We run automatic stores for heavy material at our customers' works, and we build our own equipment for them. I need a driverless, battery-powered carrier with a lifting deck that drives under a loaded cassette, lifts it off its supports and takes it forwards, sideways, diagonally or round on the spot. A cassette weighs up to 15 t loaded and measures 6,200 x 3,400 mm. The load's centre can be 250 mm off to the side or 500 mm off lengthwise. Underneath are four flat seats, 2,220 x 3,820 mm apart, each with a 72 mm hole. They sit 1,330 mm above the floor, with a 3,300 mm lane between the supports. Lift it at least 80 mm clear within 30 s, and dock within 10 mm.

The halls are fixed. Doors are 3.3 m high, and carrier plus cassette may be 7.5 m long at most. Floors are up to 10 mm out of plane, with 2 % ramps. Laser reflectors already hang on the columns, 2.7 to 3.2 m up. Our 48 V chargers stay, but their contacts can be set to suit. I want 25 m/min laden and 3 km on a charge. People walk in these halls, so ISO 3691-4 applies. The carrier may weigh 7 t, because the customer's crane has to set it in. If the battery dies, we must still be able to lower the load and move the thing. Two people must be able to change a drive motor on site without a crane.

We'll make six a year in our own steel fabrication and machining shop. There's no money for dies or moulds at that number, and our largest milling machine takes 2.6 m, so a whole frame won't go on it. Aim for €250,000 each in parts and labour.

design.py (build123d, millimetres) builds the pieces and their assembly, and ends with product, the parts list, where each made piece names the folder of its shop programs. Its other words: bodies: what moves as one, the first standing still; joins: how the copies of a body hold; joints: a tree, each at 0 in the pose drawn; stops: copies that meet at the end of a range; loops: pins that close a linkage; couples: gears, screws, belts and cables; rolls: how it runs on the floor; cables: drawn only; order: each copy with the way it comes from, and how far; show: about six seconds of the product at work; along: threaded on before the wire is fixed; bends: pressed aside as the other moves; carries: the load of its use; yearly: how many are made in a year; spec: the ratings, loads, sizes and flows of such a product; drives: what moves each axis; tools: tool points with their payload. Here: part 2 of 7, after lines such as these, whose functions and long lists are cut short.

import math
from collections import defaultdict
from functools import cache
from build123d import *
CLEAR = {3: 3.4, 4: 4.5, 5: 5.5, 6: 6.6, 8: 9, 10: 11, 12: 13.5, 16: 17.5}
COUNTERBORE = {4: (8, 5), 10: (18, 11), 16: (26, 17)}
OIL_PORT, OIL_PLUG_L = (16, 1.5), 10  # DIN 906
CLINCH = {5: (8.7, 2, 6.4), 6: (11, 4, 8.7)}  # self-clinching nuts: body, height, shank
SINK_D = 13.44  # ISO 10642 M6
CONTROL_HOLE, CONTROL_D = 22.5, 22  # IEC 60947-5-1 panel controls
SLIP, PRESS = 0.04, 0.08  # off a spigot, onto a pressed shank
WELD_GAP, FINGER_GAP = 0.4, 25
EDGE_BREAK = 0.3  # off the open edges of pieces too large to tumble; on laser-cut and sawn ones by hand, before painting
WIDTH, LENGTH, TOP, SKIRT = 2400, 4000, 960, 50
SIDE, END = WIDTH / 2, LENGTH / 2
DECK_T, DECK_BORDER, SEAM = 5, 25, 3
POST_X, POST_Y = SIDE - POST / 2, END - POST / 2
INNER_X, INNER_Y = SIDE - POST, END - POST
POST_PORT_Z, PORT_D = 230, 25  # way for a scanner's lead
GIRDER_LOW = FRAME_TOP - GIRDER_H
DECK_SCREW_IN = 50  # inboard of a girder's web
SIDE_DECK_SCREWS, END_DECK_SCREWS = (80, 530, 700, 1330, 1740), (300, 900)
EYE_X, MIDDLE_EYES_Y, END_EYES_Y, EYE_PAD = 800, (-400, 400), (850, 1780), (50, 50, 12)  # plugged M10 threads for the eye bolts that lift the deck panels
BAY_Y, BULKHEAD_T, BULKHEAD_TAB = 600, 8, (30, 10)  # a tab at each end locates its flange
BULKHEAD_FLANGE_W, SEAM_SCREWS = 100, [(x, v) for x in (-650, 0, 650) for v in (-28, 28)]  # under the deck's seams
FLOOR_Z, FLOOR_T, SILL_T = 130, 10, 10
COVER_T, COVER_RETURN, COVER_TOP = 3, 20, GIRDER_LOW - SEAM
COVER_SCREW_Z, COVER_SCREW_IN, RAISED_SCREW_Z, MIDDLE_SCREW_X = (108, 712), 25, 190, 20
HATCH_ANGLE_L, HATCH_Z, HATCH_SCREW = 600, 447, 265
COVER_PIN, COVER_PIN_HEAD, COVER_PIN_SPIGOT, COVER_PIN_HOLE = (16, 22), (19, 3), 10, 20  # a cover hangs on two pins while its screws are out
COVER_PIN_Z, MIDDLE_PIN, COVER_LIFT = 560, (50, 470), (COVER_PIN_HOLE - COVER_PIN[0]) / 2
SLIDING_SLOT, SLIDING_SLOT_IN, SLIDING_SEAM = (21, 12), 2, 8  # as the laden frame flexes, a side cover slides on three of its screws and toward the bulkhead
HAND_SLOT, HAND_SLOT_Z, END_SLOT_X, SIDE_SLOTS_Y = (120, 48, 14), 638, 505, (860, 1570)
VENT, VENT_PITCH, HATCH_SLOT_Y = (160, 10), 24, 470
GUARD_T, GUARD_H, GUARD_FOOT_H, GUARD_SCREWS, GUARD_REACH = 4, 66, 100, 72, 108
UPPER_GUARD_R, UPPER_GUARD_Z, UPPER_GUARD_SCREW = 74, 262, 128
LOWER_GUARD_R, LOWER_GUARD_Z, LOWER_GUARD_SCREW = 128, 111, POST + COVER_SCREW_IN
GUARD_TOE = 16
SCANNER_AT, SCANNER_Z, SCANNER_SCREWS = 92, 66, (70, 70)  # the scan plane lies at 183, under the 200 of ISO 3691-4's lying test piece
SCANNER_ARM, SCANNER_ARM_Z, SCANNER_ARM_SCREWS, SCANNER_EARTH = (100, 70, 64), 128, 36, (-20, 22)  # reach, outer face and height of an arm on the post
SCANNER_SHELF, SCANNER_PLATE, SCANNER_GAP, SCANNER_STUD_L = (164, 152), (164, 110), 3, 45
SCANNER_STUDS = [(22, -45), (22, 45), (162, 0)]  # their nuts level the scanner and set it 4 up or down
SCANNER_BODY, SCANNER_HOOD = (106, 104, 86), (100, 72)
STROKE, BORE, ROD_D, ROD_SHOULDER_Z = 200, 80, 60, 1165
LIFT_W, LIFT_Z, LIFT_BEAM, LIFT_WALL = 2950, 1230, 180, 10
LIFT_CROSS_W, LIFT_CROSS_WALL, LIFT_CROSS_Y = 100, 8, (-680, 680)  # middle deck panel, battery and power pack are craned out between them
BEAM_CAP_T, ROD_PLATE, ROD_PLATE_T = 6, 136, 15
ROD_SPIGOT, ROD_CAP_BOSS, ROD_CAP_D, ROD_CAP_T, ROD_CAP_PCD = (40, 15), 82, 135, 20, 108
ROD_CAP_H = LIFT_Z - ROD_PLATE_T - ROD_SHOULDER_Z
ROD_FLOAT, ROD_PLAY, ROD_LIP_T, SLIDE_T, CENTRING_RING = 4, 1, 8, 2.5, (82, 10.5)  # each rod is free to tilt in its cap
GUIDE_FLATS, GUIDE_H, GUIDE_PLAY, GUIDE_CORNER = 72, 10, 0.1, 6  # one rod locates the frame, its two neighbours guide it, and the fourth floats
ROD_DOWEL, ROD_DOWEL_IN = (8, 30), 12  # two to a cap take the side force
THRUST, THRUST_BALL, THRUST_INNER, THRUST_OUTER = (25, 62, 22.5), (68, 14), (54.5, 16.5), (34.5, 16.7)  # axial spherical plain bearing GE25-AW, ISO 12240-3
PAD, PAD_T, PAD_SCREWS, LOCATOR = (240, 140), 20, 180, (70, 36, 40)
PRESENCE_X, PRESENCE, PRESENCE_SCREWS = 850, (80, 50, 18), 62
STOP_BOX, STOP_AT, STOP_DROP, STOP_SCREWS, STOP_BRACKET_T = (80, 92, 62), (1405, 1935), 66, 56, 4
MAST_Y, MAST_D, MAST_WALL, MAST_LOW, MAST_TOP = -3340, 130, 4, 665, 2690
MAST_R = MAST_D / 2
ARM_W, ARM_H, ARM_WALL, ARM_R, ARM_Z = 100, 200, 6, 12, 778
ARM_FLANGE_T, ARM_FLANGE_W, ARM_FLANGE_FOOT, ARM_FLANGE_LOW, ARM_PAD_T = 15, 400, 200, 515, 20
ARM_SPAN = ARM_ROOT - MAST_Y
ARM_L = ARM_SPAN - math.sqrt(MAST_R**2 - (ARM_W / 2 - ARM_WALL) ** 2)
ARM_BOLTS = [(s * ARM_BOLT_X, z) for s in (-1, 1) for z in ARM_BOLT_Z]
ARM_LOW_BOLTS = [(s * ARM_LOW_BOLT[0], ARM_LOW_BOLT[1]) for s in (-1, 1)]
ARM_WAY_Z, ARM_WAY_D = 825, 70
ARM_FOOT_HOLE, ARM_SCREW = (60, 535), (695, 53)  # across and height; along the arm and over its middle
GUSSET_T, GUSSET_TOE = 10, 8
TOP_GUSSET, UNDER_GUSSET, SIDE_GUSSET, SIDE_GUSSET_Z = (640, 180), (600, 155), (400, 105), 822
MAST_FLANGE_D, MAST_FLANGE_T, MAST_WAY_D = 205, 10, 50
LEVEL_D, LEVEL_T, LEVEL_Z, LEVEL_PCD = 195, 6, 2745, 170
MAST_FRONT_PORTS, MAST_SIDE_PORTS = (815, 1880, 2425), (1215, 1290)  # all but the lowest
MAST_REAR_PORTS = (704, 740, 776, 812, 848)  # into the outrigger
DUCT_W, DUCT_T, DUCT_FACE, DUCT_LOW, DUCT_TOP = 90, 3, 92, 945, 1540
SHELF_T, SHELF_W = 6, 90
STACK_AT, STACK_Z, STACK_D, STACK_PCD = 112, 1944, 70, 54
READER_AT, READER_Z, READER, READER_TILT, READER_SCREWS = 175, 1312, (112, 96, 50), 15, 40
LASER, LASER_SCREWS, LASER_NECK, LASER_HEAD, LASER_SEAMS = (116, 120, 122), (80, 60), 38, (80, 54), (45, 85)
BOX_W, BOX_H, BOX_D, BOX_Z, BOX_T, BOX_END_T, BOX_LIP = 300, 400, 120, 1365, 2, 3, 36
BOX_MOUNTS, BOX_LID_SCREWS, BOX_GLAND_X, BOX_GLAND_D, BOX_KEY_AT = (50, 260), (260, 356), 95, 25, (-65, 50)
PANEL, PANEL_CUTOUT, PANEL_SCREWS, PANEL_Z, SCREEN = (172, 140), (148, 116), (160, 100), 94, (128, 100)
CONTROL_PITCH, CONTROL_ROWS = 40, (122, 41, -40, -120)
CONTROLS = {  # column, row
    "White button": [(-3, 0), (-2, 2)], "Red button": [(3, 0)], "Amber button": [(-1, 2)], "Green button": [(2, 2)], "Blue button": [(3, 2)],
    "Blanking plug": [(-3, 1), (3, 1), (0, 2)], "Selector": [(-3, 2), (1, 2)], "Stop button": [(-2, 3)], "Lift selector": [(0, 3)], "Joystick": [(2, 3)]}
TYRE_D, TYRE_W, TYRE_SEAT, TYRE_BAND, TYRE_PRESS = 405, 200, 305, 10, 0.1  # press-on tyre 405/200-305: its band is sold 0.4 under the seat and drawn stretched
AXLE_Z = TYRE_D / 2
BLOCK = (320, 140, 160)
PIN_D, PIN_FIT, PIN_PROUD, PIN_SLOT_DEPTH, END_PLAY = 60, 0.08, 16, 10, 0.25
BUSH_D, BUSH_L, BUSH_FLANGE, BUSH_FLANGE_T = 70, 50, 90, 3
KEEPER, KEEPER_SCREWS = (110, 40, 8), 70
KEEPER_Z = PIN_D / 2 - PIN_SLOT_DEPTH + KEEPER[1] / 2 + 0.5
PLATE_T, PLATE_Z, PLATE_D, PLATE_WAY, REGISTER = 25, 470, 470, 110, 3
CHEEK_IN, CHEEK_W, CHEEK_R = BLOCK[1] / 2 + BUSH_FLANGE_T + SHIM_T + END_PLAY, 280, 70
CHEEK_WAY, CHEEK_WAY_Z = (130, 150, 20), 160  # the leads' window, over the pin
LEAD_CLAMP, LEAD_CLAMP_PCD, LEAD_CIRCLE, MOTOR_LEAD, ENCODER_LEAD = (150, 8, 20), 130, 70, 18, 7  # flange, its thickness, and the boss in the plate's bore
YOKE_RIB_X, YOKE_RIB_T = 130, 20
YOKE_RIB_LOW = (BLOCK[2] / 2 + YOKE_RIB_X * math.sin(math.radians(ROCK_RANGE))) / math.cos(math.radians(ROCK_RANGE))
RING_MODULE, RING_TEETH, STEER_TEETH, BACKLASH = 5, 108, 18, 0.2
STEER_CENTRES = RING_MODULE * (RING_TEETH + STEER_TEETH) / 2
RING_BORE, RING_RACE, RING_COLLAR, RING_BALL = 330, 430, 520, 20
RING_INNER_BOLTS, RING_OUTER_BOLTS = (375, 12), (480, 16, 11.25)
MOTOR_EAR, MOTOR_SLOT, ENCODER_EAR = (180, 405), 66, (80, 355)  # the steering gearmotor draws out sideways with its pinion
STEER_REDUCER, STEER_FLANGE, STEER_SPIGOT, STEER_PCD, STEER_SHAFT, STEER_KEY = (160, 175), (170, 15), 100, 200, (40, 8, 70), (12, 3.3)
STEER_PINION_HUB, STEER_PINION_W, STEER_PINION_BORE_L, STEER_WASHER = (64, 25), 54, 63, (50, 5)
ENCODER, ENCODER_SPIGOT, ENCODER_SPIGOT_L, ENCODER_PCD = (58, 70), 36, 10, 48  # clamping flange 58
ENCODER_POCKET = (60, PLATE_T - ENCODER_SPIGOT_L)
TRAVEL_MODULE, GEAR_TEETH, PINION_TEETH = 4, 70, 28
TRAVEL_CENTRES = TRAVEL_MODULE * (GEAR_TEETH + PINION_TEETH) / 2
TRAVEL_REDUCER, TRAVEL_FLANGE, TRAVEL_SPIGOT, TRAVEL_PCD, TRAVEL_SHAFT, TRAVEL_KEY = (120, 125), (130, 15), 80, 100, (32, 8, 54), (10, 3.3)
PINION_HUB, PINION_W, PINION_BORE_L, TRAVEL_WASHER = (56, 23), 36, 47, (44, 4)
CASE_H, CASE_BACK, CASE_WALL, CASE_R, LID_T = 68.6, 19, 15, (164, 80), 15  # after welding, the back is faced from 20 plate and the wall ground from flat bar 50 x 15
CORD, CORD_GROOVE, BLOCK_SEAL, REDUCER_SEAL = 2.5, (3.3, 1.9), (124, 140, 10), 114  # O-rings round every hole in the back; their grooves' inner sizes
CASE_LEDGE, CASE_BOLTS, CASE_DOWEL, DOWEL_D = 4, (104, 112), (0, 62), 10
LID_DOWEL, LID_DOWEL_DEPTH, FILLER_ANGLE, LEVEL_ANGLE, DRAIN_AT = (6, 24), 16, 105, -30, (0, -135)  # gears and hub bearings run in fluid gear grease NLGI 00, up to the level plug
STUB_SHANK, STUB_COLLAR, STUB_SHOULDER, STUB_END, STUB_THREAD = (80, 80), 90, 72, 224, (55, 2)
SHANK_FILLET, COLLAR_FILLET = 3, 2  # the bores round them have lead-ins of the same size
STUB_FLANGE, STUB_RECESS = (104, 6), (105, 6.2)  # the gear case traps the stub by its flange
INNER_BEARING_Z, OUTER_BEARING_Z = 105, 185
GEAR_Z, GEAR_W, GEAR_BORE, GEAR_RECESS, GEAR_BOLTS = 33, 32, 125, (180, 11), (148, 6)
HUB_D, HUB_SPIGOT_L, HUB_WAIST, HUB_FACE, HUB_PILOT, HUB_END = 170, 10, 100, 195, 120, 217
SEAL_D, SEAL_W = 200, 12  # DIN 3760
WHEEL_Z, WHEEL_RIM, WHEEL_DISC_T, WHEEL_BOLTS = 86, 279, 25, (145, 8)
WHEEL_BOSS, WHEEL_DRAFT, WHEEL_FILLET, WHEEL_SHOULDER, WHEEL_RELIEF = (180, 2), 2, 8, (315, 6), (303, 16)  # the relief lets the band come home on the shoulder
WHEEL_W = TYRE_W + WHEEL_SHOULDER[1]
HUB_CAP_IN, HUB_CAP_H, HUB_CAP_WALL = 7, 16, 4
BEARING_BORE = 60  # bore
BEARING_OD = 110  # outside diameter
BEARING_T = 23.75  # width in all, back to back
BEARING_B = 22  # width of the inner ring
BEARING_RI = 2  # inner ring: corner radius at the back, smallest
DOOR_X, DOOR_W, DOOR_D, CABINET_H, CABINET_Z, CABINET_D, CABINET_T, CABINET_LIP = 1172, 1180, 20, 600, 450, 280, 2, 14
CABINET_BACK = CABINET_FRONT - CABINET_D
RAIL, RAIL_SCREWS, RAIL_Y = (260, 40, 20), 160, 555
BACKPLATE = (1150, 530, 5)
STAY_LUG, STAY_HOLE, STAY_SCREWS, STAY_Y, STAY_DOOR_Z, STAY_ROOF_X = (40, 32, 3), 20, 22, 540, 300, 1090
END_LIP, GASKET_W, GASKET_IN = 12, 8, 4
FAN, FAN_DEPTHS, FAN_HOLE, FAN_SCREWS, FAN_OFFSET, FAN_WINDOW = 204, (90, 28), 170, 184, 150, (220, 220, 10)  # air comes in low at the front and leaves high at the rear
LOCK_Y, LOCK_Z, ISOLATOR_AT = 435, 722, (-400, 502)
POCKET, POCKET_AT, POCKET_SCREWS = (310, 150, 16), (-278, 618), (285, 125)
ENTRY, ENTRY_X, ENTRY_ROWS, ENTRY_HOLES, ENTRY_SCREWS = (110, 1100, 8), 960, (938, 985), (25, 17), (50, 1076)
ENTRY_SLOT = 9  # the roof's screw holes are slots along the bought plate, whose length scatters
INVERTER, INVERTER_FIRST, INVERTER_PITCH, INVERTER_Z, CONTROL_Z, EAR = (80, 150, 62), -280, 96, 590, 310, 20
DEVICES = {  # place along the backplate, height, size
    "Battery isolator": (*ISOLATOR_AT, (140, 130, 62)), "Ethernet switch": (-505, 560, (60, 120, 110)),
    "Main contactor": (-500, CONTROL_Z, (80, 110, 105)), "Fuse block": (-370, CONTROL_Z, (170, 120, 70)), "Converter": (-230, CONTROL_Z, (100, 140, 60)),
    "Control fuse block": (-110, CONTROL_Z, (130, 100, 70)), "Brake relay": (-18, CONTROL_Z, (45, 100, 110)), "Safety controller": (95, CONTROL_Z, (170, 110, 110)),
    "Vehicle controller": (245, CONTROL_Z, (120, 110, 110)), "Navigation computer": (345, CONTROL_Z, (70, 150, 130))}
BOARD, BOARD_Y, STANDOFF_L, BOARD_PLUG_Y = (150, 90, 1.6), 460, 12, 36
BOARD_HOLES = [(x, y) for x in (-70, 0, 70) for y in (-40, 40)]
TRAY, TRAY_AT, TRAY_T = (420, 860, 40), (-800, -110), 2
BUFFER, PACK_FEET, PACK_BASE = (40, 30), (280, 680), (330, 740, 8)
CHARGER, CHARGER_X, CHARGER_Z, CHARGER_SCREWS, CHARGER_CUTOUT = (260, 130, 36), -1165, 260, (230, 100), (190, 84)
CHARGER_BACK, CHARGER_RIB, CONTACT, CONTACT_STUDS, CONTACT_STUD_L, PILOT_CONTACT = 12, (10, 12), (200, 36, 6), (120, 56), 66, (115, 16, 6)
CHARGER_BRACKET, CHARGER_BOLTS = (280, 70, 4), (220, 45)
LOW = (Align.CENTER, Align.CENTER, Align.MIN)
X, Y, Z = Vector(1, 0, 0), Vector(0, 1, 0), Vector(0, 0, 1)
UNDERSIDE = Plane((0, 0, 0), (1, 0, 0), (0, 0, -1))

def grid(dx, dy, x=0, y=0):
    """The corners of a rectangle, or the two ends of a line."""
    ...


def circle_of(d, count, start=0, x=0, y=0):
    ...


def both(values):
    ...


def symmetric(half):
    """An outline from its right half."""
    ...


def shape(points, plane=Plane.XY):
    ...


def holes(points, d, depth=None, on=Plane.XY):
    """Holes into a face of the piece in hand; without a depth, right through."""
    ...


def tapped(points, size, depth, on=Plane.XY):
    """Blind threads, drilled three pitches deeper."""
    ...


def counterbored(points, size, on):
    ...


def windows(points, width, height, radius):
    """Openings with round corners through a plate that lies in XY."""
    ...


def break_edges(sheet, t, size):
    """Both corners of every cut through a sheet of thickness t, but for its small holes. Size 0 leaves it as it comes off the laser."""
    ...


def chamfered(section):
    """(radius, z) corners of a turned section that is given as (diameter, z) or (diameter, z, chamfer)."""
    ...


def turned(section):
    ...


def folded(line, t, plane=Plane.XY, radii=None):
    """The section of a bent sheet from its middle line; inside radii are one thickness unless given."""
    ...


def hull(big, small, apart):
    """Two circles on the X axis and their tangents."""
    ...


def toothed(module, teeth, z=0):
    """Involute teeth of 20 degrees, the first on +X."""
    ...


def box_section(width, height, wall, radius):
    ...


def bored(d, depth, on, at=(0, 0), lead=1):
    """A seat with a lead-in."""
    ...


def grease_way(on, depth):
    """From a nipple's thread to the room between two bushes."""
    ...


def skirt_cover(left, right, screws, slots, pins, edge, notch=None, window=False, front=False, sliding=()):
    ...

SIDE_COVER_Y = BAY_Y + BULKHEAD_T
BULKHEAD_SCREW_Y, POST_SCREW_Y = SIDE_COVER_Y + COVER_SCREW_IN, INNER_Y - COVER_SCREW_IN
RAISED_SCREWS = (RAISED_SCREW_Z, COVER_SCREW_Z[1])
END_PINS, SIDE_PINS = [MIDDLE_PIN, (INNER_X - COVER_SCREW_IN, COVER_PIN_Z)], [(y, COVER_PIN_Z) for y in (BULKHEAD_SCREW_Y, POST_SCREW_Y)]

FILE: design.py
COVERS = {  # screws, hand slots, pins
    "Plain end cover": ([(MIDDLE_SCREW_X, COVER_SCREW_Z[0]), *((INNER_X - COVER_SCREW_IN, z) for z in COVER_SCREW_Z)], [END_SLOT_X], END_PINS),
    "Notched end cover": ([(-MIDDLE_SCREW_X, COVER_SCREW_Z[0]), *((COVER_SCREW_IN - INNER_X, z) for z in RAISED_SCREWS)], [-END_SLOT_X], [(-x, z) for x, z in END_PINS]),
    "Plain side cover": ([(-BULKHEAD_SCREW_Y, COVER_SCREW_Z[1])], [-y for y in SIDE_SLOTS_Y], [(-y, z) for y, z in SIDE_PINS]),
    "Notched side cover": ([(BULKHEAD_SCREW_Y, COVER_SCREW_Z[1])], SIDE_SLOTS_Y[1:], SIDE_PINS)}
SLIDING_SCREWS = {  # they tighten on their shoulders, with thread locker, and leave the cover free
    "Plain side cover": [(-BULKHEAD_SCREW_Y, COVER_SCREW_Z[0]), *((-POST_SCREW_Y, z) for z in COVER_SCREW_Z)],
    "Notched side cover": [(BULKHEAD_SCREW_Y, COVER_SCREW_Z[0]), *((POST_SCREW_Y, z) for z in RAISED_SCREWS)]}
COVER_PIN_L = COVER_PIN[1] + COVER_PIN_HEAD[1]
COVER_PIN_SECTION = [(0, -COVER_T), (COVER_PIN_SPIGOT, -COVER_T), (COVER_PIN_SPIGOT, 0), (COVER_PIN[0], 0), COVER_PIN,
                     (COVER_PIN_HEAD[0], COVER_PIN[1]), (COVER_PIN_HEAD[0], COVER_PIN_L, 1.5), (0, COVER_PIN_L)]


def make_cover_pin():
    """Plug-welded into a cover and ground flush; its head catches behind the frame until the cover is lifted."""
    with BuildPart() as pin:
        revolve(turned(COVER_PIN_SECTION), Axis.Z)
    return pin.part


def make_plain_end_cover(edge=EDGE_BREAK, front=False):
    return skirt_cover(1, INNER_X - SEAM, *COVERS["Plain end cover"], edge, front=front)


def make_notched_end_cover(edge=EDGE_BREAK, front=False):
    return skirt_cover(SEAM - INNER_X, -1, *COVERS["Notched end cover"], edge, notch=-INNER_X, front=front)


def make_plain_front_cover(edge=EDGE_BREAK):
    return make_plain_end_cover(edge, front=True)


def make_notched_front_cover(edge=EDGE_BREAK):
    return make_notched_end_cover(edge, front=True)


def make_plain_side_cover(edge=EDGE_BREAK):
    return skirt_cover(SEAM - INNER_Y, -SIDE_COVER_Y - SLIDING_SEAM, *COVERS["Plain side cover"], edge, sliding=SLIDING_SCREWS["Plain side cover"])


def make_notched_side_cover(edge=EDGE_BREAK):
    return skirt_cover(SIDE_COVER_Y + SLIDING_SEAM, INNER_Y - SEAM, *COVERS["Notched side cover"], edge, notch=INNER_Y, window=True, sliding=SLIDING_SCREWS["Notched side cover"])


HATCH_SCREWS, HATCH_PINS = (grid(2 * (BAY_Y - COVER_SCREW_IN), dz, 0, z) for dz, z in ((2 * HATCH_SCREW, HATCH_Z), (0, COVER_PIN_Z)))


def make_pump_hatch(edge=EDGE_BREAK):
    low = FLOOR_Z + SEAM + COVER_T / 2
    with BuildPart() as hatch:
        extrude(folded([(low, -COVER_RETURN), (low, -COVER_T / 2), (COVER_TOP, -COVER_T / 2)], COVER_T, Plane.YZ), amount=BAY_Y - SEAM, both=True)
        holes(HATCH_SCREWS, CLEAR[8])
        holes(HATCH_PINS, COVER_PIN_SPIGOT + 0.1)
        windows([(u, HAND_SLOT_Z - k * VENT_PITCH) for u in (-300, 0, 300) for k in range(6)], *VENT, 4)
        windows(grid(2 * HATCH_SLOT_Y, 0, 0, HAND_SLOT_Z), *HAND_SLOT)
        windows([(0, CHARGER_Z)], CHARGER[0] + 4 * SEAM, CHARGER[1] + 4 * SEAM, 12)
        break_edges(hatch, COVER_T, edge)
    return hatch.part


def make_charging_bracket():
    """The charging block stands on z = 0; the foot is screwed to the bay's floor."""
    (width, foot, t), floor = CHARGER_BRACKET, FLOOR_Z - CHARGER_Z
    with BuildPart() as bracket:
        extrude(folded([(floor + t / 2, -foot), (floor + t / 2, -t / 2), (CHARGER[1] / 2 + 5, -t / 2)], t, Plane.YZ), amount=width / 2, both=True)
        windows([(0, 0)], *CHARGER_CUTOUT, 6)
        holes(grid(*CHARGER_SCREWS), CLEAR[8])
        holes([(PILOT_CONTACT[0], 0)], PILOT_CONTACT[1])
        holes(grid(CHARGER_BOLTS[0], 0, 0, -CHARGER_BOLTS[1]), CLEAR[8], t, Plane.XZ.offset(-floor))
    return bracket.part


DECK_SEAM_Y, DECK_X = BAY_Y + BULKHEAD_T / 2, SIDE - DECK_BORDER
SIDE_SCREWS = [(x, y) for x in both([POST_X - DECK_SCREW_IN]) for y in both(SIDE_DECK_SCREWS)]
END_PANEL_SCREWS = [*((x, POST_Y - DECK_SCREW_IN) for x in both(END_DECK_SCREWS)), *(p for p in SIDE_SCREWS if p[1] > BAY_Y), *((x, DECK_SEAM_Y + v) for x, v in SEAM_SCREWS if v > 0)]
MIDDLE_PANEL_SCREWS = [*(p for p in SIDE_SCREWS if abs(p[1]) < BAY_Y), *((x, y) for x, v in SEAM_SCREWS if v < 0 for y in both([DECK_SEAM_Y + v]))]

END_EYES, MIDDLE_EYES = ([(x, y) for x in both([EYE_X]) for y in ys] for ys in (END_EYES_Y, MIDDLE_EYES_Y))


def deck_panel(half, screws, eyes, edge):
    with BuildPart() as panel:
        with BuildSketch() as outline:
            Polygon(*symmetric(half), align=None)
            fillet(outline.vertices(), 3)
        extrude(amount=DECK_T)
        with Locations(*((x, y, DECK_T) for x, y in screws)):
            CounterSinkHole(CLEAR[6] / 2, SINK_D / 2, DECK_T, 90)
        holes(eyes, CLEAR[10])
        break_edges(panel, DECK_T, edge)
    return panel.part


def make_end_deck_panel(edge=EDGE_BREAK):
    """Notched for the posts, so that it comes off with the lift frame in place."""
    return deck_panel([(DECK_X, DECK_SEAM_Y + 1), (DECK_X, INNER_Y), (INNER_X, INNER_Y), (INNER_X, END - DECK_BORDER)], END_PANEL_SCREWS, END_EYES, edge)


def make_eye_pad():
    """Welded under a deck panel; it takes the thread of an eye bolt DIN 580 M10."""
    with BuildPart() as pad:
        Box(*EYE_PAD, align=LOW)
        holes([(0, 0)], 10)
    return pad.part


def make_middle_deck_panel(edge=EDGE_BREAK):
    return deck_panel([(DECK_X, 1 - DECK_SEAM_Y), (DECK_X, DECK_SEAM_Y - 1)], MIDDLE_PANEL_SCREWS, MIDDLE_EYES, edge)


# ---------------------------------------------------------------- Scanner guards: the origin is the post's corner, X its diagonal

def guard_faces(sunk):
    """The two faces that a guard's feet stand on; their X runs from the corner."""
    return [Plane((0, 0, 0), (-1, s, 0), (1, s, 0)).offset(-sunk) for s in (1, -1)]


def guard(radius, screw, sunk, edge):
    leg = radius - GUARD_T / 2
    faces = guard_faces(sunk)
    toe = faces[0].origin + faces[0].x_dir * (screw + GUARD_TOE) + faces[0].z_dir * GUARD_T / 2
    half = [(toe.X, toe.Y), (toe.X + toe.Y - leg, leg), (GUARD_REACH + leg, leg)]
    flat = (toe.Y - leg) * math.sqrt(2) - 2 * GUARD_T
    with BuildPart() as hoop:
        line = [*half, *((x, -y) for x, y in reversed(half))]
        extrude(folded(line, GUARD_T, radii=(GUARD_T, radius - GUARD_T, radius - GUARD_T, GUARD_T)), amount=GUARD_H / 2, both=True)
        for face in faces:
            with Locations(face), Locations((screw + GUARD_TOE - flat / 2, 0)):
                Box(flat, GUARD_FOOT_H, GUARD_T, align=LOW)
            holes(grid(0, GUARD_SCREWS, screw), CLEAR[8], GUARD_T, face.offset(GUARD_T))
        break_edges(hoop, GUARD_T, edge)
    return hoop.part


def make_upper_guard(edge=EDGE_BREAK):
    return guard(UPPER_GUARD_R, UPPER_GUARD_SCREW, 0, edge)


def make_lower_guard(edge=EDGE_BREAK):
    return guard(LOWER_GUARD_R, LOWER_GUARD_SCREW, COVER_T, edge)


SCANNER_ARM_FACE = Plane((0, SCANNER_ARM[1], 0), X, Y)


def make_scanner_arm():
    """From the post along the scanner's side, clear of the guards; turned over, it is the other arm."""
    (reach, outside, height), face = SCANNER_ARM, guard_faces(0)[0]
    leg, toe = outside - GUARD_T / 2, face.from_local_coords((UPPER_GUARD_SCREW + GUARD_TOE, 0, GUARD_T / 2))
    with BuildPart() as arm:
        extrude(folded([(toe.X, toe.Y), (toe.X + toe.Y - leg, leg), (reach, leg)], GUARD_T), amount=height / 2, both=True)
        holes(grid(0, SCANNER_ARM_SCREWS, UPPER_GUARD_SCREW), CLEAR[8], GUARD_T, face.offset(GUARD_T))
        holes(grid(0, 2 * SCANNER_EARTH[1], SCANNER_EARTH[0]), 6, GUARD_T, SCANNER_ARM_FACE)
    return arm.part


def make_scanner_shelf():
    """Welded under the arms; the scanner stands up through it."""
    with BuildPart() as shelf:
        with BuildSketch(), Locations((SCANNER_AT, 0)):
            RectangleRounded(*SCANNER_SHELF, 10)
        extrude(amount=GUARD_T)
        windows([(SCANNER_AT, 0)], *(size + 2 * SCANNER_GAP for size in SCANNER_BODY[:2]), 16)
        holes(SCANNER_STUDS, CLEAR[6])
    return shelf.part


def make_scanner_plate():
    """It hangs from the shelf on three bolts, between two nuts on each."""
    with BuildPart() as plate:
        with BuildSketch(), Locations((SCANNER_AT, 0)):
            RectangleRounded(*SCANNER_PLATE, 10)
        extrude(amount=GUARD_T)
        holes(SCANNER_STUDS, CLEAR[6])
        holes(grid(*SCANNER_SCREWS, SCANNER_AT), CLEAR[5])
    return plate.part


# ---------------------------------------------------------------- Lift frame: beams lie along Z, their tops face +Y

def beam_top(height=LIFT_BEAM):
    return Plane((0, height / 2, 0), Z, Y)


def make_front_lift_beam(sensors=False):
    with BuildPart() as beam:
        extrude(box_section(LIFT_BEAM, LIFT_BEAM, LIFT_WALL, 2 * LIFT_WALL), amount=LIFT_W / 2 - BEAM_CAP_T, both=True)
        holes([p for x in both([POST_X]) for p in (*grid(PAD_SCREWS, 0, x), (x, 0))], 10, LIFT_WALL, beam_top())
        if sensors:
            holes([p for x in both([PRESENCE_X]) for p in grid(PRESENCE_SCREWS, 0, x)], 5, LIFT_WALL, beam_top())
    return beam.part


def make_rear_lift_beam():
    return make_front_lift_beam(sensors=True)


def lift_beam(width, wall, length):
    with BuildPart() as beam:
        extrude(box_section(width, LIFT_BEAM, wall, 2 * wall), amount=length / 2, both=True)
        chamfer(beam.faces().filter_by(Axis.Z).edges(), EDGE_BREAK)
        holes([(0, 0)], 6.6, wall, Plane((0, -LIFT_BEAM / 2, 0), Z, -Y))  # vent
    return beam.part


def make_side_lift_beam():
    return lift_beam(LIFT_BEAM, LIFT_WALL, LENGTH - 2 * LIFT_BEAM)


def make_cross_lift_beam():
    return lift_beam(LIFT_CROSS_W, LIFT_CROSS_WALL, LIFT_W - 2 * LIFT_BEAM)


def make_beam_cap():
    with BuildPart() as cap:
        with BuildSketch():
            RectangleRounded(LIFT_BEAM, LIFT_BEAM, 2 * LIFT_WALL)
        extrude(amount=BEAM_CAP_T)
    return cap.part


ROD_DOWELS = grid(ROD_CAP_PCD, 0)  # drilled and reamed through cap and plate once the cap is set


def make_rod_plate():
    with BuildPart() as plate:
        Cylinder(ROD_PLATE / 2, ROD_PLATE_T, align=LOW)
        holes(circle_of(ROD_CAP_PCD, 4, 45), 10)
        holes(ROD_DOWELS, ROD_DOWEL[0])
    return plate.part


# From the rod's shoulder: the cap's lip, the rod's head over it, then the bearing and its slide plate under the frame
ROD_HEAD_LOW, ROD_HEAD_TOP = ROD_LIP_T + 2 * ROD_PLAY, ROD_CAP_H - SLIDE_T - THRUST[2]
ROD_HEAD_END, CENTRING_Z = ROD_HEAD_TOP + 10, ROD_CAP_H - SLIDE_T - CENTRING_RING[1]
ROD_CAP_BORE, ROD_LIP_BORE = THRUST[1] + 2 * ROD_FLOAT, ROD_SPIGOT[0] + 2 * (ROD_FLOAT + ROD_PLAY)
ROD_HEAD_SECTION = [(ROD_SPIGOT[0], ROD_HEAD_LOW, 0.5), (ROD_D, ROD_HEAD_LOW, 1), (ROD_D, ROD_HEAD_TOP, 1), (THRUST[0] - SLIP, ROD_HEAD_TOP), (THRUST[0] - SLIP, ROD_HEAD_END, 1),
                    (CLEAR[12], ROD_HEAD_END), (CLEAR[12], ROD_SPIGOT[1]), ROD_SPIGOT]
GUIDE_BORE, GUIDE_D = THRUST[1] + SLIP, CENTRING_RING[0] - GUIDE_PLAY
LOCATING_RING_SECTION = [(GUIDE_BORE, 0, 0.5), (GUIDE_D, 0, 0.5), (GUIDE_D, GUIDE_H, 0.5), (GUIDE_BORE, GUIDE_H, 0.5)]


def rod_cap_section(floor):
    """The recess in its top reaches down to floor."""
    return [(ROD_LIP_BORE, ROD_PLAY, 0.5), (ROD_CAP_BOSS, ROD_PLAY, 2), (ROD_CAP_BOSS, ROD_CAP_H - ROD_CAP_T), (ROD_CAP_D, ROD_CAP_H - ROD_CAP_T, 1), (ROD_CAP_D, ROD_CAP_H, 1),
            (CENTRING_RING[0], ROD_CAP_H, 0.5), (CENTRING_RING[0], floor), (ROD_CAP_BORE, floor), (ROD_CAP_BORE, ROD_PLAY + ROD_LIP_T), (ROD_LIP_BORE, ROD_PLAY + ROD_LIP_T)]


def make_rod_cap(floor=CENTRING_Z):
    """It holds the rod's head captive, so that the cylinder also draws the frame down."""
    with BuildPart() as cap:
        revolve(turned(rod_cap_section(floor)), Axis.Z)
        holes(circle_of(ROD_CAP_PCD, 4, 45), CLEAR[12])  # wide, so that each cap is centred on its rod under the welded frame
        holes(ROD_DOWELS, ROD_DOWEL[0])
    return cap.part


def flatted(d, flats, corner=0):
    """A circle with two flats that run along Y."""
    with BuildSketch() as outline:
        Circle(d / 2)
        Rectangle(flats, 2 * d, mode=Mode.INTERSECT)
        if corner:
            fillet(outline.vertices(), corner)
    return outline.sketch


GUIDE_POCKET = (CENTRING_RING[0] + 2 * ROD_FLOAT, GUIDE_FLATS + GUIDE_PLAY, GUIDE_CORNER)


def make_guide_cap():
    """Its pocket holds the shoe along X and lets it slide along Y."""
    with BuildPart() as cap:
        add(make_rod_cap(ROD_CAP_H - SLIDE_T))
        extrude(Plane.XY.offset(CENTRING_Z) * flatted(*GUIDE_POCKET), amount=ROD_CAP_H - CENTRING_Z, mode=Mode.SUBTRACT)
    return cap.part


def make_guide_shoe():
    with BuildPart() as shoe:
        extrude(flatted(GUIDE_D, GUIDE_FLATS), amount=GUIDE_H)
        bored(GUIDE_BORE, GUIDE_H, UNDERSIDE)
    return shoe.part


def make_locating_ring():
    with BuildPart() as ring:
        revolve(turned(LOCATING_RING_SECTION), Axis.Z)
    return ring.part


def make_rod_head():
    with BuildPart() as head:
        revolve(turned(ROD_HEAD_SECTION), Axis.Z)
    return head.part


def make_cassette_pad():
    with BuildPart() as pad:
        with BuildSketch():
            RectangleRounded(*PAD, 15)
        extrude(amount=PAD_T)
        holes([(0, 0)], LOCATOR[0] + 0.5)
        counterbored(grid(PAD_SCREWS, 0), 10, Plane.XY.offset(PAD_T))
    return pad.part


LOCATOR_H = PAD_T + LOCATOR[2]
LOCATOR_SECTION = [(CLEAR[10], 0), (LOCATOR[0], 0, 1), (LOCATOR[0], PAD_T + 5), (LOCATOR[1], LOCATOR_H), (COUNTERBORE[10][0], LOCATOR_H), (COUNTERBORE[10][0], LOCATOR_H - 20), (CLEAR[10], LOCATOR_H - 20)]


def make_cassette_locator():
    with BuildPart() as cone:
        revolve(turned(LOCATOR_SECTION), Axis.Z)
    return cone.part


def make_stop_bracket():
    """The stop box stands on z = 0; the leg at the top is welded under the lift frame."""
    t = STOP_BRACKET_T
    with BuildPart() as bracket:
        extrude(folded([(-STOP_BOX[1] / 2, -t / 2), (STOP_DROP - t / 2, -t / 2), (STOP_DROP - t / 2, 40)], t, Plane.YZ), amount=STOP_BOX[0] / 2 - 4, both=True)
        holes(grid(STOP_SCREWS, 0), CLEAR[5], t)
        holes([(0, 10)], 22, t)
    return bracket.part

# ---------------------------------------------------------------- Outrigger and mast

def make_outrigger_flange(edge=EDGE_BREAK):
    half = [(ARM_FLANGE_FOOT / 2, ARM_FLANGE_LOW), (ARM_FLANGE_W / 2, GIRDER_LOW), (ARM_FLANGE_W / 2, TOP)]
    with BuildPart() as flange:
        extrude(shape(symmetric(half)), amount=ARM_FLANGE_T, dir=Z)
        holes(ARM_BOLTS + ARM_LOW_BOLTS + grid(2 * ARM_FOOT_HOLE[0], 0, 0, ARM_FOOT_HOLE[1]), CLEAR[12])
        holes([(0, ARM_WAY_Z)], ARM_WAY_D)
        break_edges(flange, ARM_FLANGE_T, edge)
    return flange.part


ARM_SCREW_FACE = Plane((ARM_SCREW[0], ARM_W / 2, ARM_SCREW[1]), X, Y)


def make_outrigger_arm():
    """Along X from the flange; the far end is coped to the mast."""
    with BuildPart() as arm:
        extrude(Plane.YZ * box_section(ARM_W, ARM_H, ARM_WALL, ARM_R), amount=ARM_L)
        holes([(ARM_SPAN, 0)], MAST_D)
        holes([(0, 0)], 6, ARM_WALL, ARM_SCREW_FACE)
    return arm.part


def gusset(length, height, edge):
    with BuildPart() as plate:
        extrude(shape([(0, 0), (length, 0), (length, GUSSET_TOE), (GUSSET_TOE, height), (0, height)]), amount=GUSSET_T, dir=Z)
        break_edges(plate, GUSSET_T, edge)
    return plate.part


def make_top_gusset(edge=EDGE_BREAK):
    return gusset(*TOP_GUSSET, edge)


def make_under_gusset(edge=EDGE_BREAK):
    return gusset(*UNDER_GUSSET, edge)


def make_side_gusset(edge=EDGE_BREAK):
    return gusset(*SIDE_GUSSET, edge)


def make_mast():
    with BuildPart() as mast:
        with BuildSketch(Plane.XY.offset(MAST_LOW)):
            Circle(MAST_R)
            Circle(MAST_R - MAST_WALL, mode=Mode.SUBTRACT)
        extrude(amount=MAST_TOP - MAST_LOW)
        for way, heights in ((Y, MAST_REAR_PORTS), (-Y, MAST_FRONT_PORTS), (X, MAST_SIDE_PORTS)):
            holes([(0, z) for z in heights], PORT_D, 3 * MAST_WALL, Plane(way * MAST_R, Z.cross(way), way))
    return mast.part


LEVEL_STUDS = circle_of(LEVEL_PCD, 3, 30)


def make_mast_flange():
    with BuildPart() as flange:
        Cylinder(MAST_FLANGE_D / 2, MAST_FLANGE_T, align=LOW)
        holes([(0, 0)], MAST_WAY_D)
        holes(LEVEL_STUDS, 10)
    return flange.part


def make_levelling_plate():
    with BuildPart() as plate:
        Cylinder(LEVEL_D / 2, LEVEL_T, align=LOW)
        holes([(0, 0)], MAST_WAY_D)
        holes(LEVEL_STUDS, CLEAR[10])
        holes(grid(*LASER_SCREWS), CLEAR[6])
    return plate.part


def mast_shelf(reach):
    """Along X from the mast's axis, coped to the tube."""
    with BuildSketch() as outline:
        with Locations((reach / 2, 0)):
            Rectangle(reach, SHELF_W)
        with Locations((reach, 0)):
            Circle(SHELF_W / 2)
        Circle(MAST_R, mode=Mode.SUBTRACT)
    return outline.sketch


def make_light_shelf():
    with BuildPart() as shelf:
        extrude(mast_shelf(STACK_AT), amount=SHELF_T)
        holes([(STACK_AT, 0)], 18)
        holes(circle_of(STACK_PCD, 4, 45, STACK_AT), CLEAR[4])
    return shelf.part


def make_reader_shelf():
    with BuildPart() as shelf:
        extrude(mast_shelf(READER_AT), amount=SHELF_T)
        holes(grid(READER_SCREWS, 0, READER_AT), CLEAR[5])
    return shelf.part


def make_box_duct(edge=EDGE_BREAK):
    """A channel on the mast that carries the operator box; its face lies on z = 0, and Y is the height."""
    x, t = (DUCT_W - DUCT_T) / 2, DUCT_T
    legs = DUCT_FACE - math.sqrt(MAST_R**2 - (DUCT_W / 2 - t) ** 2)
    with BuildPart() as duct:
        extrude(folded([(-x, -legs), (-x, -t / 2), (x, -t / 2), (x, -legs)], t, Plane.XZ.offset(-DUCT_LOW)), amount=DUCT_TOP - DUCT_LOW, dir=Y)
        holes(grid(*BOX_MOUNTS, 0, BOX_Z), CLINCH[6][2], t)
        holes([(0, BOX_Z)], 40, t)
        break_edges(duct, DUCT_T, edge)
    return duct.part


# ---------------------------------------------------------------- Operator box: its back lies on z = 0

BOX_SHELL_D = BOX_D - BOX_END_T
BOX_SIDE = Plane((BOX_W / 2, 0, 0), Y, X)


def make_box_shell(edge=EDGE_BREAK):
    x = (BOX_W - BOX_T) / 2
    with BuildPart() as shell:
        extrude(folded([(-x, BOX_SHELL_D), (-x, BOX_T / 2), (x, BOX_T / 2), (x, BOX_SHELL_D)], BOX_T, Plane.XZ), amount=BOX_H / 2, both=True)
        holes(grid(*BOX_MOUNTS), CLEAR[6])
        holes([(0, 0)], 40)
        holes([BOX_KEY_AT], CONTROL_HOLE, BOX_T, BOX_SIDE)
        break_edges(shell, BOX_T, edge)
    return shell.part


def make_box_top(gland=False):
    t, y = BOX_END_T, (BOX_H - BOX_END_T) / 2
    with BuildPart() as end:
        line = [(y, BOX_T), (y, BOX_SHELL_D - t / 2), (BOX_H / 2 - BOX_LIP, BOX_SHELL_D - t / 2)]
        extrude(folded(line, t, Plane.YZ), amount=(BOX_W - WELD_GAP) / 2 - BOX_T, both=True)
        chamfer(end.edges().filter_by(Axis.Y).group_by(Axis.Z)[0], BOX_T)
        holes(grid(BOX_LID_SCREWS[0], 0, 0, BOX_LID_SCREWS[1] / 2), CLINCH[5][2])
        if gland:
            holes([(-BOX_GLAND_X, -BOX_D / 2)], BOX_GLAND_D + 0.5, t, Plane((0, BOX_H / 2, 0), X, Y))
    return end.part


def make_box_bottom():
    return make_box_top(gland=True)


def control_points(name):
    return [(column * CONTROL_PITCH, CONTROL_ROWS[row]) for column, row in CONTROLS[name]]


def make_box_lid(edge=EDGE_BREAK):
    with BuildPart() as lid:
        with BuildSketch():
            RectangleRounded(BOX_W, BOX_H, 4)
        extrude(amount=BOX_END_T)
        holes(grid(*BOX_LID_SCREWS), CLEAR[5])
        holes([p for name in CONTROLS for p in control_points(name)], CONTROL_HOLE)
        holes(grid(*PANEL_SCREWS, 0, PANEL_Z), CLEAR[4])
        windows([(0, PANEL_Z)], *PANEL_CUTOUT, 2)
        break_edges(lid, BOX_END_T, edge)
    return lid.part


# ---------------------------------------------------------------- Cabinet: its back lies on z = 0, X runs along the vehicle

CABINET_ROOF = Plane((0, CABINET_H / 2, 0), -Z, Y)
ENTRY_IN = ENTRY_X - CABINET_BACK


def make_cabinet_shell():
    t, y, front = CABINET_T, (CABINET_H - CABINET_T) / 2, CABINET_D - CABINET_T / 2
    lip = CABINET_H / 2 - CABINET_LIP
    with BuildPart() as shell:
        extrude(folded([(-lip, front), (-y, front), (-y, t / 2), (y, t / 2), (y, front), (lip, front)], t, Plane.YZ), amount=DOOR_W / 2, both=True)
        with BuildSketch(CABINET_ROOF):
            with Locations((-ENTRY_IN, 0)):
                RectangleRounded(ENTRY[0] - 26, ENTRY[1] - 50, 8)
                with GridLocations(*ENTRY_SCREWS, 2, 2):
                    SlotOverall(ENTRY_SLOT, CLEAR[5], rotation=90)
        extrude(amount=-t, mode=Mode.SUBTRACT)
        holes(grid(STAY_SCREWS, 2 * (STAY_Y + STAY_HOLE), CABINET_BACK - STAY_ROOF_X), CLEAR[5], t, CABINET_ROOF)
    return shell.part


def make_cabinet_end():
    """Its lip, at +X, is folded in between the shell's."""
    t, front = CABINET_T, (CABINET_D - CABINET_T) / 2
    with BuildPart() as end:
        extrude(folded([(0, t / 2), (front, t / 2), (front, -END_LIP)], t, Plane.XZ), amount=CABINET_H / 2 - CABINET_LIP - WELD_GAP, both=True)
        with Locations((-2 * t, 0)):
            Box(CABINET_D - 4 * t, CABINET_H, t, align=LOW)
        holes([(0, -FAN_OFFSET)], FAN_HOLE)
        holes(grid(FAN_SCREWS, FAN_SCREWS, 0, -FAN_OFFSET), CLINCH[5][2])
    return end.part


def pan(width, height, depth, t):
    """A sheet on z = 0 with its four edges folded up, relieved at the corners."""
    with BuildPart() as sheet:
        for plane, across, along in ((Plane.XZ, width, height), (Plane.YZ, height, width)):
            u = (across - t) / 2
            extrude(folded([(-u, depth), (-u, t / 2), (u, t / 2), (u, depth)], t, plane), amount=along / 2 - 3 * t, both=True)
    return sheet.part


DOOR_HOLES = [(-y, z - CABINET_Z) for y, z in (*grid(2 * LOCK_Y, 0, 0, LOCK_Z), ISOLATOR_AT)]


def make_cabinet_door():
    with BuildPart() as door:
        add(pan(DOOR_W, CABINET_H, DOOR_D, CABINET_T))
        holes(DOOR_HOLES, CONTROL_HOLE)
        holes(grid(*POCKET_SCREWS, -POCKET_AT[0], POCKET_AT[1] - CABINET_Z), CLEAR[5])
    return door.part


def make_stay_lug(screwed=False):
    """Its foot stands on y = 0."""
    width, leg, t = STAY_LUG
    with BuildPart() as lug:
        extrude(folded([(leg - 2, t / 2), (t / 2, t / 2), (t / 2, leg)], t, Plane.YZ), amount=width / 2, both=True)
        holes([(0, STAY_HOLE)], CLEAR[6])
        if screwed:
            holes(grid(STAY_SCREWS, 0, 0, STAY_HOLE), CLINCH[5][2], t, Plane.XZ)
    return lug.part


def make_stay_bracket():
    return make_stay_lug(screwed=True)


def ear_screws(size, u=0, v=0):
    return grid(0, size[1] + EAR, u, v)


INVERTERS_Y = [INVERTER_FIRST + k * INVERTER_PITCH for k in range(9)]


def make_backplate():
    with BuildPart() as plate:
        with BuildSketch():
            RectangleRounded(*BACKPLATE[:2], 5)
        extrude(amount=BACKPLATE[2])
        holes(grid(2 * RAIL_Y, RAIL_SCREWS), CLEAR[8])
        holes([p for y in INVERTERS_Y for p in ear_screws(INVERTER, y, INVERTER_Z - CABINET_Z)], 5)
        holes([p for y, z, size in DEVICES.values() for p in ear_screws(size, y, z - CABINET_Z)], 5)
        holes([(BOARD_Y + x, CONTROL_Z - CABINET_Z + y) for x, y in BOARD_HOLES], 3)
    return plate.part


def make_signal_board():
    with BuildPart() as board:
        Box(*BOARD, align=LOW)
        holes(BOARD_HOLES, 3.2)
    return board.part


def make_drip_tray():
    # Its corners are welded shut
    with BuildPart() as tray:
        add(pan(*TRAY, TRAY_T))
        holes(grid(*PACK_FEET), CLEAR[8])
    return tray.part


# ---------------------------------------------------------------- Wheel module

PLATE_CLAMPS, LEAD_CLAMP_SCREWS = circle_of(PLATE_D - 18, 6), circle_of(LEAD_CLAMP_PCD, 4, 45)


def make_turning_plate(spigot=STEER_SPIGOT):
    top = Plane.XY.offset(PLATE_T)
    with BuildPart() as plate:
        with BuildSketch():
            Circle(PLATE_D / 2)
            for (width, reach), side in ((MOTOR_EAR, 1), (ENCODER_EAR, -1)):
                with Locations((0, side * reach / 2)):
                    RectangleRounded(width, reach, 15)
        extrude(amount=PLATE_T)
        holes([(0, 0)], PLATE_WAY)
        holes(PLATE_CLAMPS, CLEAR[6])  # for the screws that hold it on the mill
        holes([(0, 0)], RING_RACE, REGISTER, top)
        holes(circle_of(*RING_INNER_BOLTS), 16)
        holes(LEAD_CLAMP_SCREWS, 6)
        holes([(0, STEER_CENTRES)], spigot)
        with Locations((0, MOTOR_EAR[1])):
            Box(MOTOR_SLOT, 2 * (MOTOR_EAR[1] - STEER_CENTRES), PLATE_T, align=LOW, mode=Mode.SUBTRACT)
        holes(circle_of(STEER_PCD, 4, 45, 0, STEER_CENTRES), 10)
        holes([(0, -STEER_CENTRES)], ENCODER_SPIGOT)
        holes([(0, -STEER_CENTRES)], *ENCODER_POCKET)
        counterbored(circle_of(ENCODER_PCD, 3, 90, 0, -STEER_CENTRES), 4, top)
    return plate.part


def make_yoke_cheek():
    """The origin is the pin's axis."""
    toe = CHEEK_R * math.cos(math.radians(45))
    with BuildPart() as cheek:
        with BuildSketch():
            Polygon(*symmetric([(toe, -toe), (CHEEK_W / 2, CHEEK_W / 2 - 2 * toe), (CHEEK_W / 2, PLATE_Z - AXLE_Z)]), align=None)
            Circle(CHEEK_R)
        extrude(amount=PLATE_T)
        bored(PIN_D, PLATE_T, Plane.XY.offset(PLATE_T))
        windows([(0, CHEEK_WAY_Z)], *CHEEK_WAY)
        holes(grid(KEEPER_SCREWS, 0, 0, KEEPER_Z), 10)
    return cheek.part


def make_yoke_rib():
    with BuildPart() as rib:
        Box(2 * CHEEK_IN, PLATE_Z - AXLE_Z - YOKE_RIB_LOW, YOKE_RIB_T, align=(Align.CENTER, Align.MIN, Align.MIN))
    return rib.part


BLOCK_ENDS = [Plane((s * BLOCK[0] / 2, 0, 0), s * Y, s * X) for s in (1, -1)]


def make_axle_block():
    with BuildPart() as block:
        Box(*BLOCK)
        chamfer(block.edges(), EDGE_BREAK)
        for s in (1, -1):
            bored(BUSH_D, BLOCK[1], Plane((0, s * BLOCK[1] / 2, 0), X, s * Y))
        for end in BLOCK_ENDS:
            bored(STUB_SHANK[0], STUB_SHANK[1] + 2, end, lead=SHANK_FILLET)
            tapped(grid(*CASE_BOLTS), 12, 24, end)
            holes([CASE_DOWEL], DOWEL_D, 16, end)
        grease_way(UNDERSIDE.offset(BLOCK[2] / 2), BLOCK[2] / 2)
    return block.part


BUSH_BORE = PIN_D + PRESS  # it closes to the pin's size as the bush is pressed in
PIVOT_BUSH_SECTION = [(BUSH_BORE, -BUSH_L, 0.5), (BUSH_D + PRESS, -BUSH_L, 1), (BUSH_D + PRESS, 0), (BUSH_FLANGE, 0), (BUSH_FLANGE, BUSH_FLANGE_T, 0.5), (BUSH_BORE, BUSH_FLANGE_T, 1)]


def make_pivot_bush():
    with BuildPart() as bush:
        revolve(turned(PIVOT_BUSH_SECTION), Axis.Z)
    return bush.part


PIN_END = -2 * (CHEEK_IN + PLATE_T) - 3
AXLE_PIN_SECTION = [(0, PIN_END), (PIN_D - PIN_FIT, PIN_END, 2), (PIN_D - PIN_FIT, PIN_PROUD, 1), (0, PIN_PROUD)]
PIN_SLOT_W = KEEPER[2] + 0.5


def make_axle_pin():
    """The keeper's slot begins at z = 0, the outer face of one cheek."""
    with BuildPart() as pin:
        revolve(turned(AXLE_PIN_SECTION), Axis.Z)
        with Locations((0, PIN_D - PIN_SLOT_DEPTH, 0)):
            Box(PIN_D, PIN_D, PIN_SLOT_W, align=LOW, mode=Mode.SUBTRACT)
    return pin.part


def make_pin_keeper():  # DIN 15058
    with BuildPart() as keeper:
        with BuildSketch():
            RectangleRounded(*KEEPER[:2], 4)
        extrude(amount=KEEPER[2])
        holes(grid(KEEPER_SCREWS, 0), CLEAR[10])
    return keeper.part


NUT_Z = OUTER_BEARING_Z + BEARING_T
STUB_RELIEF = (52, NUT_Z - 2, NUT_Z + 2)
STUB_SEAT = BEARING_BORE + 0.01  # k5
STUB_AXLE_SECTION = [(0, -STUB_SHANK[1]), (STUB_SHANK[0] + PRESS, -STUB_SHANK[1], 2), (STUB_SHANK[0] + PRESS, 0), (STUB_FLANGE[0], 0, 0.5), (*STUB_FLANGE, 0.5),
                     (STUB_COLLAR - SLIP, STUB_FLANGE[1]), (STUB_COLLAR - SLIP, CASE_BACK + 2), (STUB_SHOULDER, INNER_BEARING_Z - 10), (STUB_SHOULDER, INNER_BEARING_Z, 0.5), (STUB_SEAT, INNER_BEARING_Z), (STUB_SEAT, STUB_RELIEF[1], 1),
                     (STUB_THREAD[0], STUB_RELIEF[1]), (STUB_THREAD[0], STUB_END, 1.5), (0, STUB_END)]
STUB_FILLETS = {(STUB_SHANK[0] + PRESS, 0): SHANK_FILLET, (STUB_COLLAR - SLIP, STUB_FLANGE[1]): COLLAR_FILLET, (STUB_SEAT, INNER_BEARING_Z): BEARING_RI}  # in each loaded corner


def make_stub_axle():
    with BuildPart() as stub:
        revolve(turned(STUB_AXLE_SECTION), Axis.Z)
        for corner, radius in STUB_FILLETS.items():
            fillet(min(stub.edges().filter_by(GeomType.CIRCLE), key=lambda edge: math.dist(corner, (2 * edge.radius, edge.arc_center.Z))), radius)
        d, start, end = STUB_RELIEF
        revolve(turned([(d, start), (STUB_THREAD[0], start), (STUB_THREAD[0], end), (d, end)]), Axis.Z, mode=Mode.SUBTRACT)
    return stub.part


SPACER_L = NUT_Z - INNER_BEARING_Z - 2 * BEARING_B  # it is faced to suit each pair of bearings, for 0.05 of end play
BEARING_SPACER_SECTION = [(BEARING_BORE + 0.2, 0, 0.5), (STUB_SHOULDER, 0, 0.5), (STUB_SHOULDER, SPACER_L, 0.5), (BEARING_BORE + 0.2, SPACER_L, 0.5)]


def make_bearing_spacer():
    with BuildPart() as spacer:
        revolve(turned(BEARING_SPACER_SECTION), Axis.Z)
    return spacer.part


LID_SCREWS = [*circle_of(2 * CASE_R[0] - CASE_WALL, 6)[1:], *circle_of(2 * CASE_R[1] - CASE_WALL, 6, -60, TRAVEL_CENTRES)[:3]]
REDUCER_BOLTS = circle_of(TRAVEL_PCD, 4, 45, TRAVEL_CENTRES)
LID_DOWELS, WALL_H = grid(0, 2 * CASE_R[0] - CASE_WALL), CASE_H - CASE_BACK
FILLER, LEVEL_PORT = (Pos(x, 0, WALL_H / 2) * Rot(0, 0, angle) * Plane.YZ.offset(r).location for x, angle, r in ((0, FILLER_ANGLE, CASE_R[0]), (TRAVEL_CENTRES, LEVEL_ANGLE, CASE_R[1])))


def seal_outlines(grow):
    """Round the block's holes and round the reducer's, this far outside their grooves' inner walls."""
    width, height, radius = BLOCK_SEAL
    with BuildSketch() as outlines:
        RectangleRounded(width + 2 * grow, height + 2 * grow, radius + grow)
        with Locations((TRAVEL_CENTRES, 0)):
            Circle(REDUCER_SEAL / 2 + grow)
    return outlines.sketch


def make_gear_case_back(edge=EDGE_BREAK):
    with BuildPart() as back:
        extrude(hull(*(r + CASE_LEDGE for r in CASE_R), TRAVEL_CENTRES), amount=CASE_BACK, dir=Z)
        split(bisect_by=Plane.YZ.offset(-CASE_R[0]))  # no ledge where the other motor's encoder passes
        break_edges(back, CASE_BACK, edge)
        extrude(seal_outlines(CORD_GROOVE[0]) - seal_outlines(0), amount=CORD_GROOVE[1], mode=Mode.SUBTRACT)
        holes([(0, 0)], *STUB_RECESS, UNDERSIDE)
        bored(STUB_COLLAR, CASE_BACK, UNDERSIDE.offset(-STUB_RECESS[1]), lead=COLLAR_FILLET)
        bored(TRAVEL_SPIGOT, CASE_BACK, UNDERSIDE, (TRAVEL_CENTRES, 0))
        holes(grid(*CASE_BOLTS), CLEAR[12])
        holes([CASE_DOWEL], DOWEL_D + 0.03)
        holes(REDUCER_BOLTS, CLEAR[8])
        holes([DRAIN_AT], OIL_PORT[0])
    return back.part


def make_gear_case_wall():
    """Flat bar, bent round both gears."""  # its ends are butt-welded, and the lid goes on with flange sealant
    with BuildPart() as wall:
        extrude(hull(*CASE_R, TRAVEL_CENTRES), amount=WALL_H, dir=Z)
        extrude(hull(*(r - CASE_WALL for r in CASE_R), TRAVEL_CENTRES), amount=CASE_H, dir=Z, mode=Mode.SUBTRACT)
        tapped(LID_SCREWS, 6, 15, Plane.XY.offset(WALL_H))
        holes(LID_DOWELS, LID_DOWEL[0], LID_DOWEL_DEPTH, Plane.XY.offset(WALL_H))
        for port in (FILLER, LEVEL_PORT):
            holes([(0, 0)], OIL_PORT[0], CASE_WALL + 2, port)
    return wall.part


def make_gear_case_lid(edge=EDGE_BREAK):
    with BuildPart() as lid:
        extrude(hull(*CASE_R, TRAVEL_CENTRES), amount=LID_T, dir=Z)
        break_edges(lid, LID_T, edge)
        holes([(0, 0)], SEAL_D - 12)
        bored(SEAL_D, SEAL_W, Plane.XY.offset(LID_T))
        holes(LID_DOWELS, LID_DOWEL[0] + 0.03)
        with Locations(*((x, y, LID_T) for x, y in LID_SCREWS)):
            CounterSinkHole(CLEAR[6] / 2, SINK_D / 2, LID_T, 90)
    return lid.part


HUB_START, HUB_SHOULDER = GEAR_Z + GEAR_W - HUB_SPIGOT_L, GEAR_Z + GEAR_W
CUP_SEAT = BEARING_OD - 0.06  # P7
WHEEL_HUB_SECTION = [(CUP_SEAT, HUB_START, 1), (GEAR_BORE - SLIP, HUB_START, 1), (GEAR_BORE - SLIP, HUB_SHOULDER), (HUB_D, HUB_SHOULDER, 1), (HUB_D, HUB_FACE, 2),
                     (HUB_PILOT - SLIP, HUB_FACE), (HUB_PILOT - SLIP, HUB_END, 1), (CUP_SEAT, HUB_END, 1), (CUP_SEAT, OUTER_BEARING_Z), (HUB_WAIST, OUTER_BEARING_Z),
                     (HUB_WAIST, INNER_BEARING_Z + BEARING_T), (CUP_SEAT, INNER_BEARING_Z + BEARING_T)]


def make_wheel_hub():
    with BuildPart() as hub:
        revolve(turned(WHEEL_HUB_SECTION), Axis.Z)
        tapped(circle_of(*GEAR_BOLTS), 10, 18, UNDERSIDE.offset(-HUB_SHOULDER))
        tapped(circle_of(*WHEEL_BOLTS), 12, 24, Plane.XY.offset(HUB_FACE))
    return hub.part


HUB_CAP_BORE = BEARING_OD - 2 * HUB_CAP_WALL
HUB_CAP_SECTION = [(0, HUB_CAP_H - HUB_CAP_WALL), (HUB_CAP_BORE, HUB_CAP_H - HUB_CAP_WALL), (HUB_CAP_BORE, -HUB_CAP_IN), (CUP_SEAT + PRESS, -HUB_CAP_IN, 1),
                   (CUP_SEAT + PRESS, 0), (HUB_PILOT - 2, 0), (HUB_PILOT - 2, HUB_CAP_H, 3), (0, HUB_CAP_H)]


def make_hub_cap():
    with BuildPart() as cap:
        revolve(turned(HUB_CAP_SECTION), Axis.Z)
    return cap.part


DISC_Z = HUB_FACE - WHEEL_Z
WHEEL_SEAT, JACKING_HOLES = TYRE_SEAT + TYRE_PRESS, circle_of(WHEEL_BOLTS[0], 2, 180 / WHEEL_BOLTS[1])


def wheel_centre_section(outside, bore, stock=0):
    """Rim, web and boss between the seat for the tyre and the bore; with stock on the faces, the casting's."""
    low, high = DISC_Z + WHEEL_BOSS[1], DISC_Z + WHEEL_DISC_T - WHEEL_BOSS[1]
    rim = lambda depth: WHEEL_RIM - 2 * depth * math.tan(math.radians(WHEEL_DRAFT))
    foot, top = WHEEL_BOSS[0] + 2 * WHEEL_BOSS[1], WHEEL_BOSS[0] - 2 * stock
    with BuildSketch(Plane.XZ) as section:
        Polygon(*chamfered([(rim(-stock), -stock), *outside, (rim(-stock), WHEEL_W + stock), (rim(WHEEL_W - high), high), (foot, high), (top, DISC_Z + WHEEL_DISC_T + stock),
                            *bore, (top, DISC_Z - stock), (foot, low), (rim(low), low)]), align=None)
        fillet([v for v in section.vertices() if v.Y in (low, high) and v.X > foot / 2 + 1], WHEEL_FILLET)
    return section.sketch


def make_wheel_centre():
    with BuildPart() as wheel:
        relief_d, relief_z = WHEEL_RELIEF[0], TYRE_W - WHEEL_RELIEF[1]
        seat = [(WHEEL_SEAT, 0, 2), (WHEEL_SEAT, relief_z), (relief_d, relief_z), (relief_d, TYRE_W), (WHEEL_SHOULDER[0], TYRE_W), (WHEEL_SHOULDER[0], WHEEL_W, 2)]
        revolve(wheel_centre_section(seat, [(HUB_PILOT, DISC_Z + WHEEL_DISC_T, 1), (HUB_PILOT, DISC_Z, 1)]), Axis.Z)
        holes(circle_of(*WHEEL_BOLTS), CLEAR[12])
        holes(JACKING_HOLES, 10)
    return wheel.part


def tip_diameter(module, teeth):
    return module * (teeth + 2)


def keyway(shaft, key, length):
    """DIN 6885, on +X."""
    Box(shaft / 2 + key[1], key[0], length, align=(Align.MIN, Align.CENTER, Align.MIN), mode=Mode.SUBTRACT)


def gear_blank(section, module, teeth):
    """A turned blank with its teeth."""
    with BuildPart() as gear:
        extrude(toothed(module, teeth), amount=max(s[1] for s in section), dir=Z)
        revolve(turned([(s[0] + 2, s[1]) if s[0] == tip_diameter(module, teeth) else s for s in section]), Axis.Z, mode=Mode.INTERSECT)
    return gear.part


GEAR_TIP, PINION_TIP, STEER_TIP = tip_diameter(TRAVEL_MODULE, GEAR_TEETH), tip_diameter(TRAVEL_MODULE, PINION_TEETH), tip_diameter(RING_MODULE, STEER_TEETH)
PINION_L, STEER_PINION_L = PINION_HUB[1] + PINION_W, STEER_PINION_HUB[1] + STEER_PINION_W
WHEEL_GEAR_SECTION = [(GEAR_BORE, GEAR_RECESS[1], 1), (*GEAR_RECESS, 3), (GEAR_RECESS[0], 0, 1), (GEAR_TIP, 0), (GEAR_TIP, GEAR_W), (GEAR_BORE, GEAR_W, 1)]
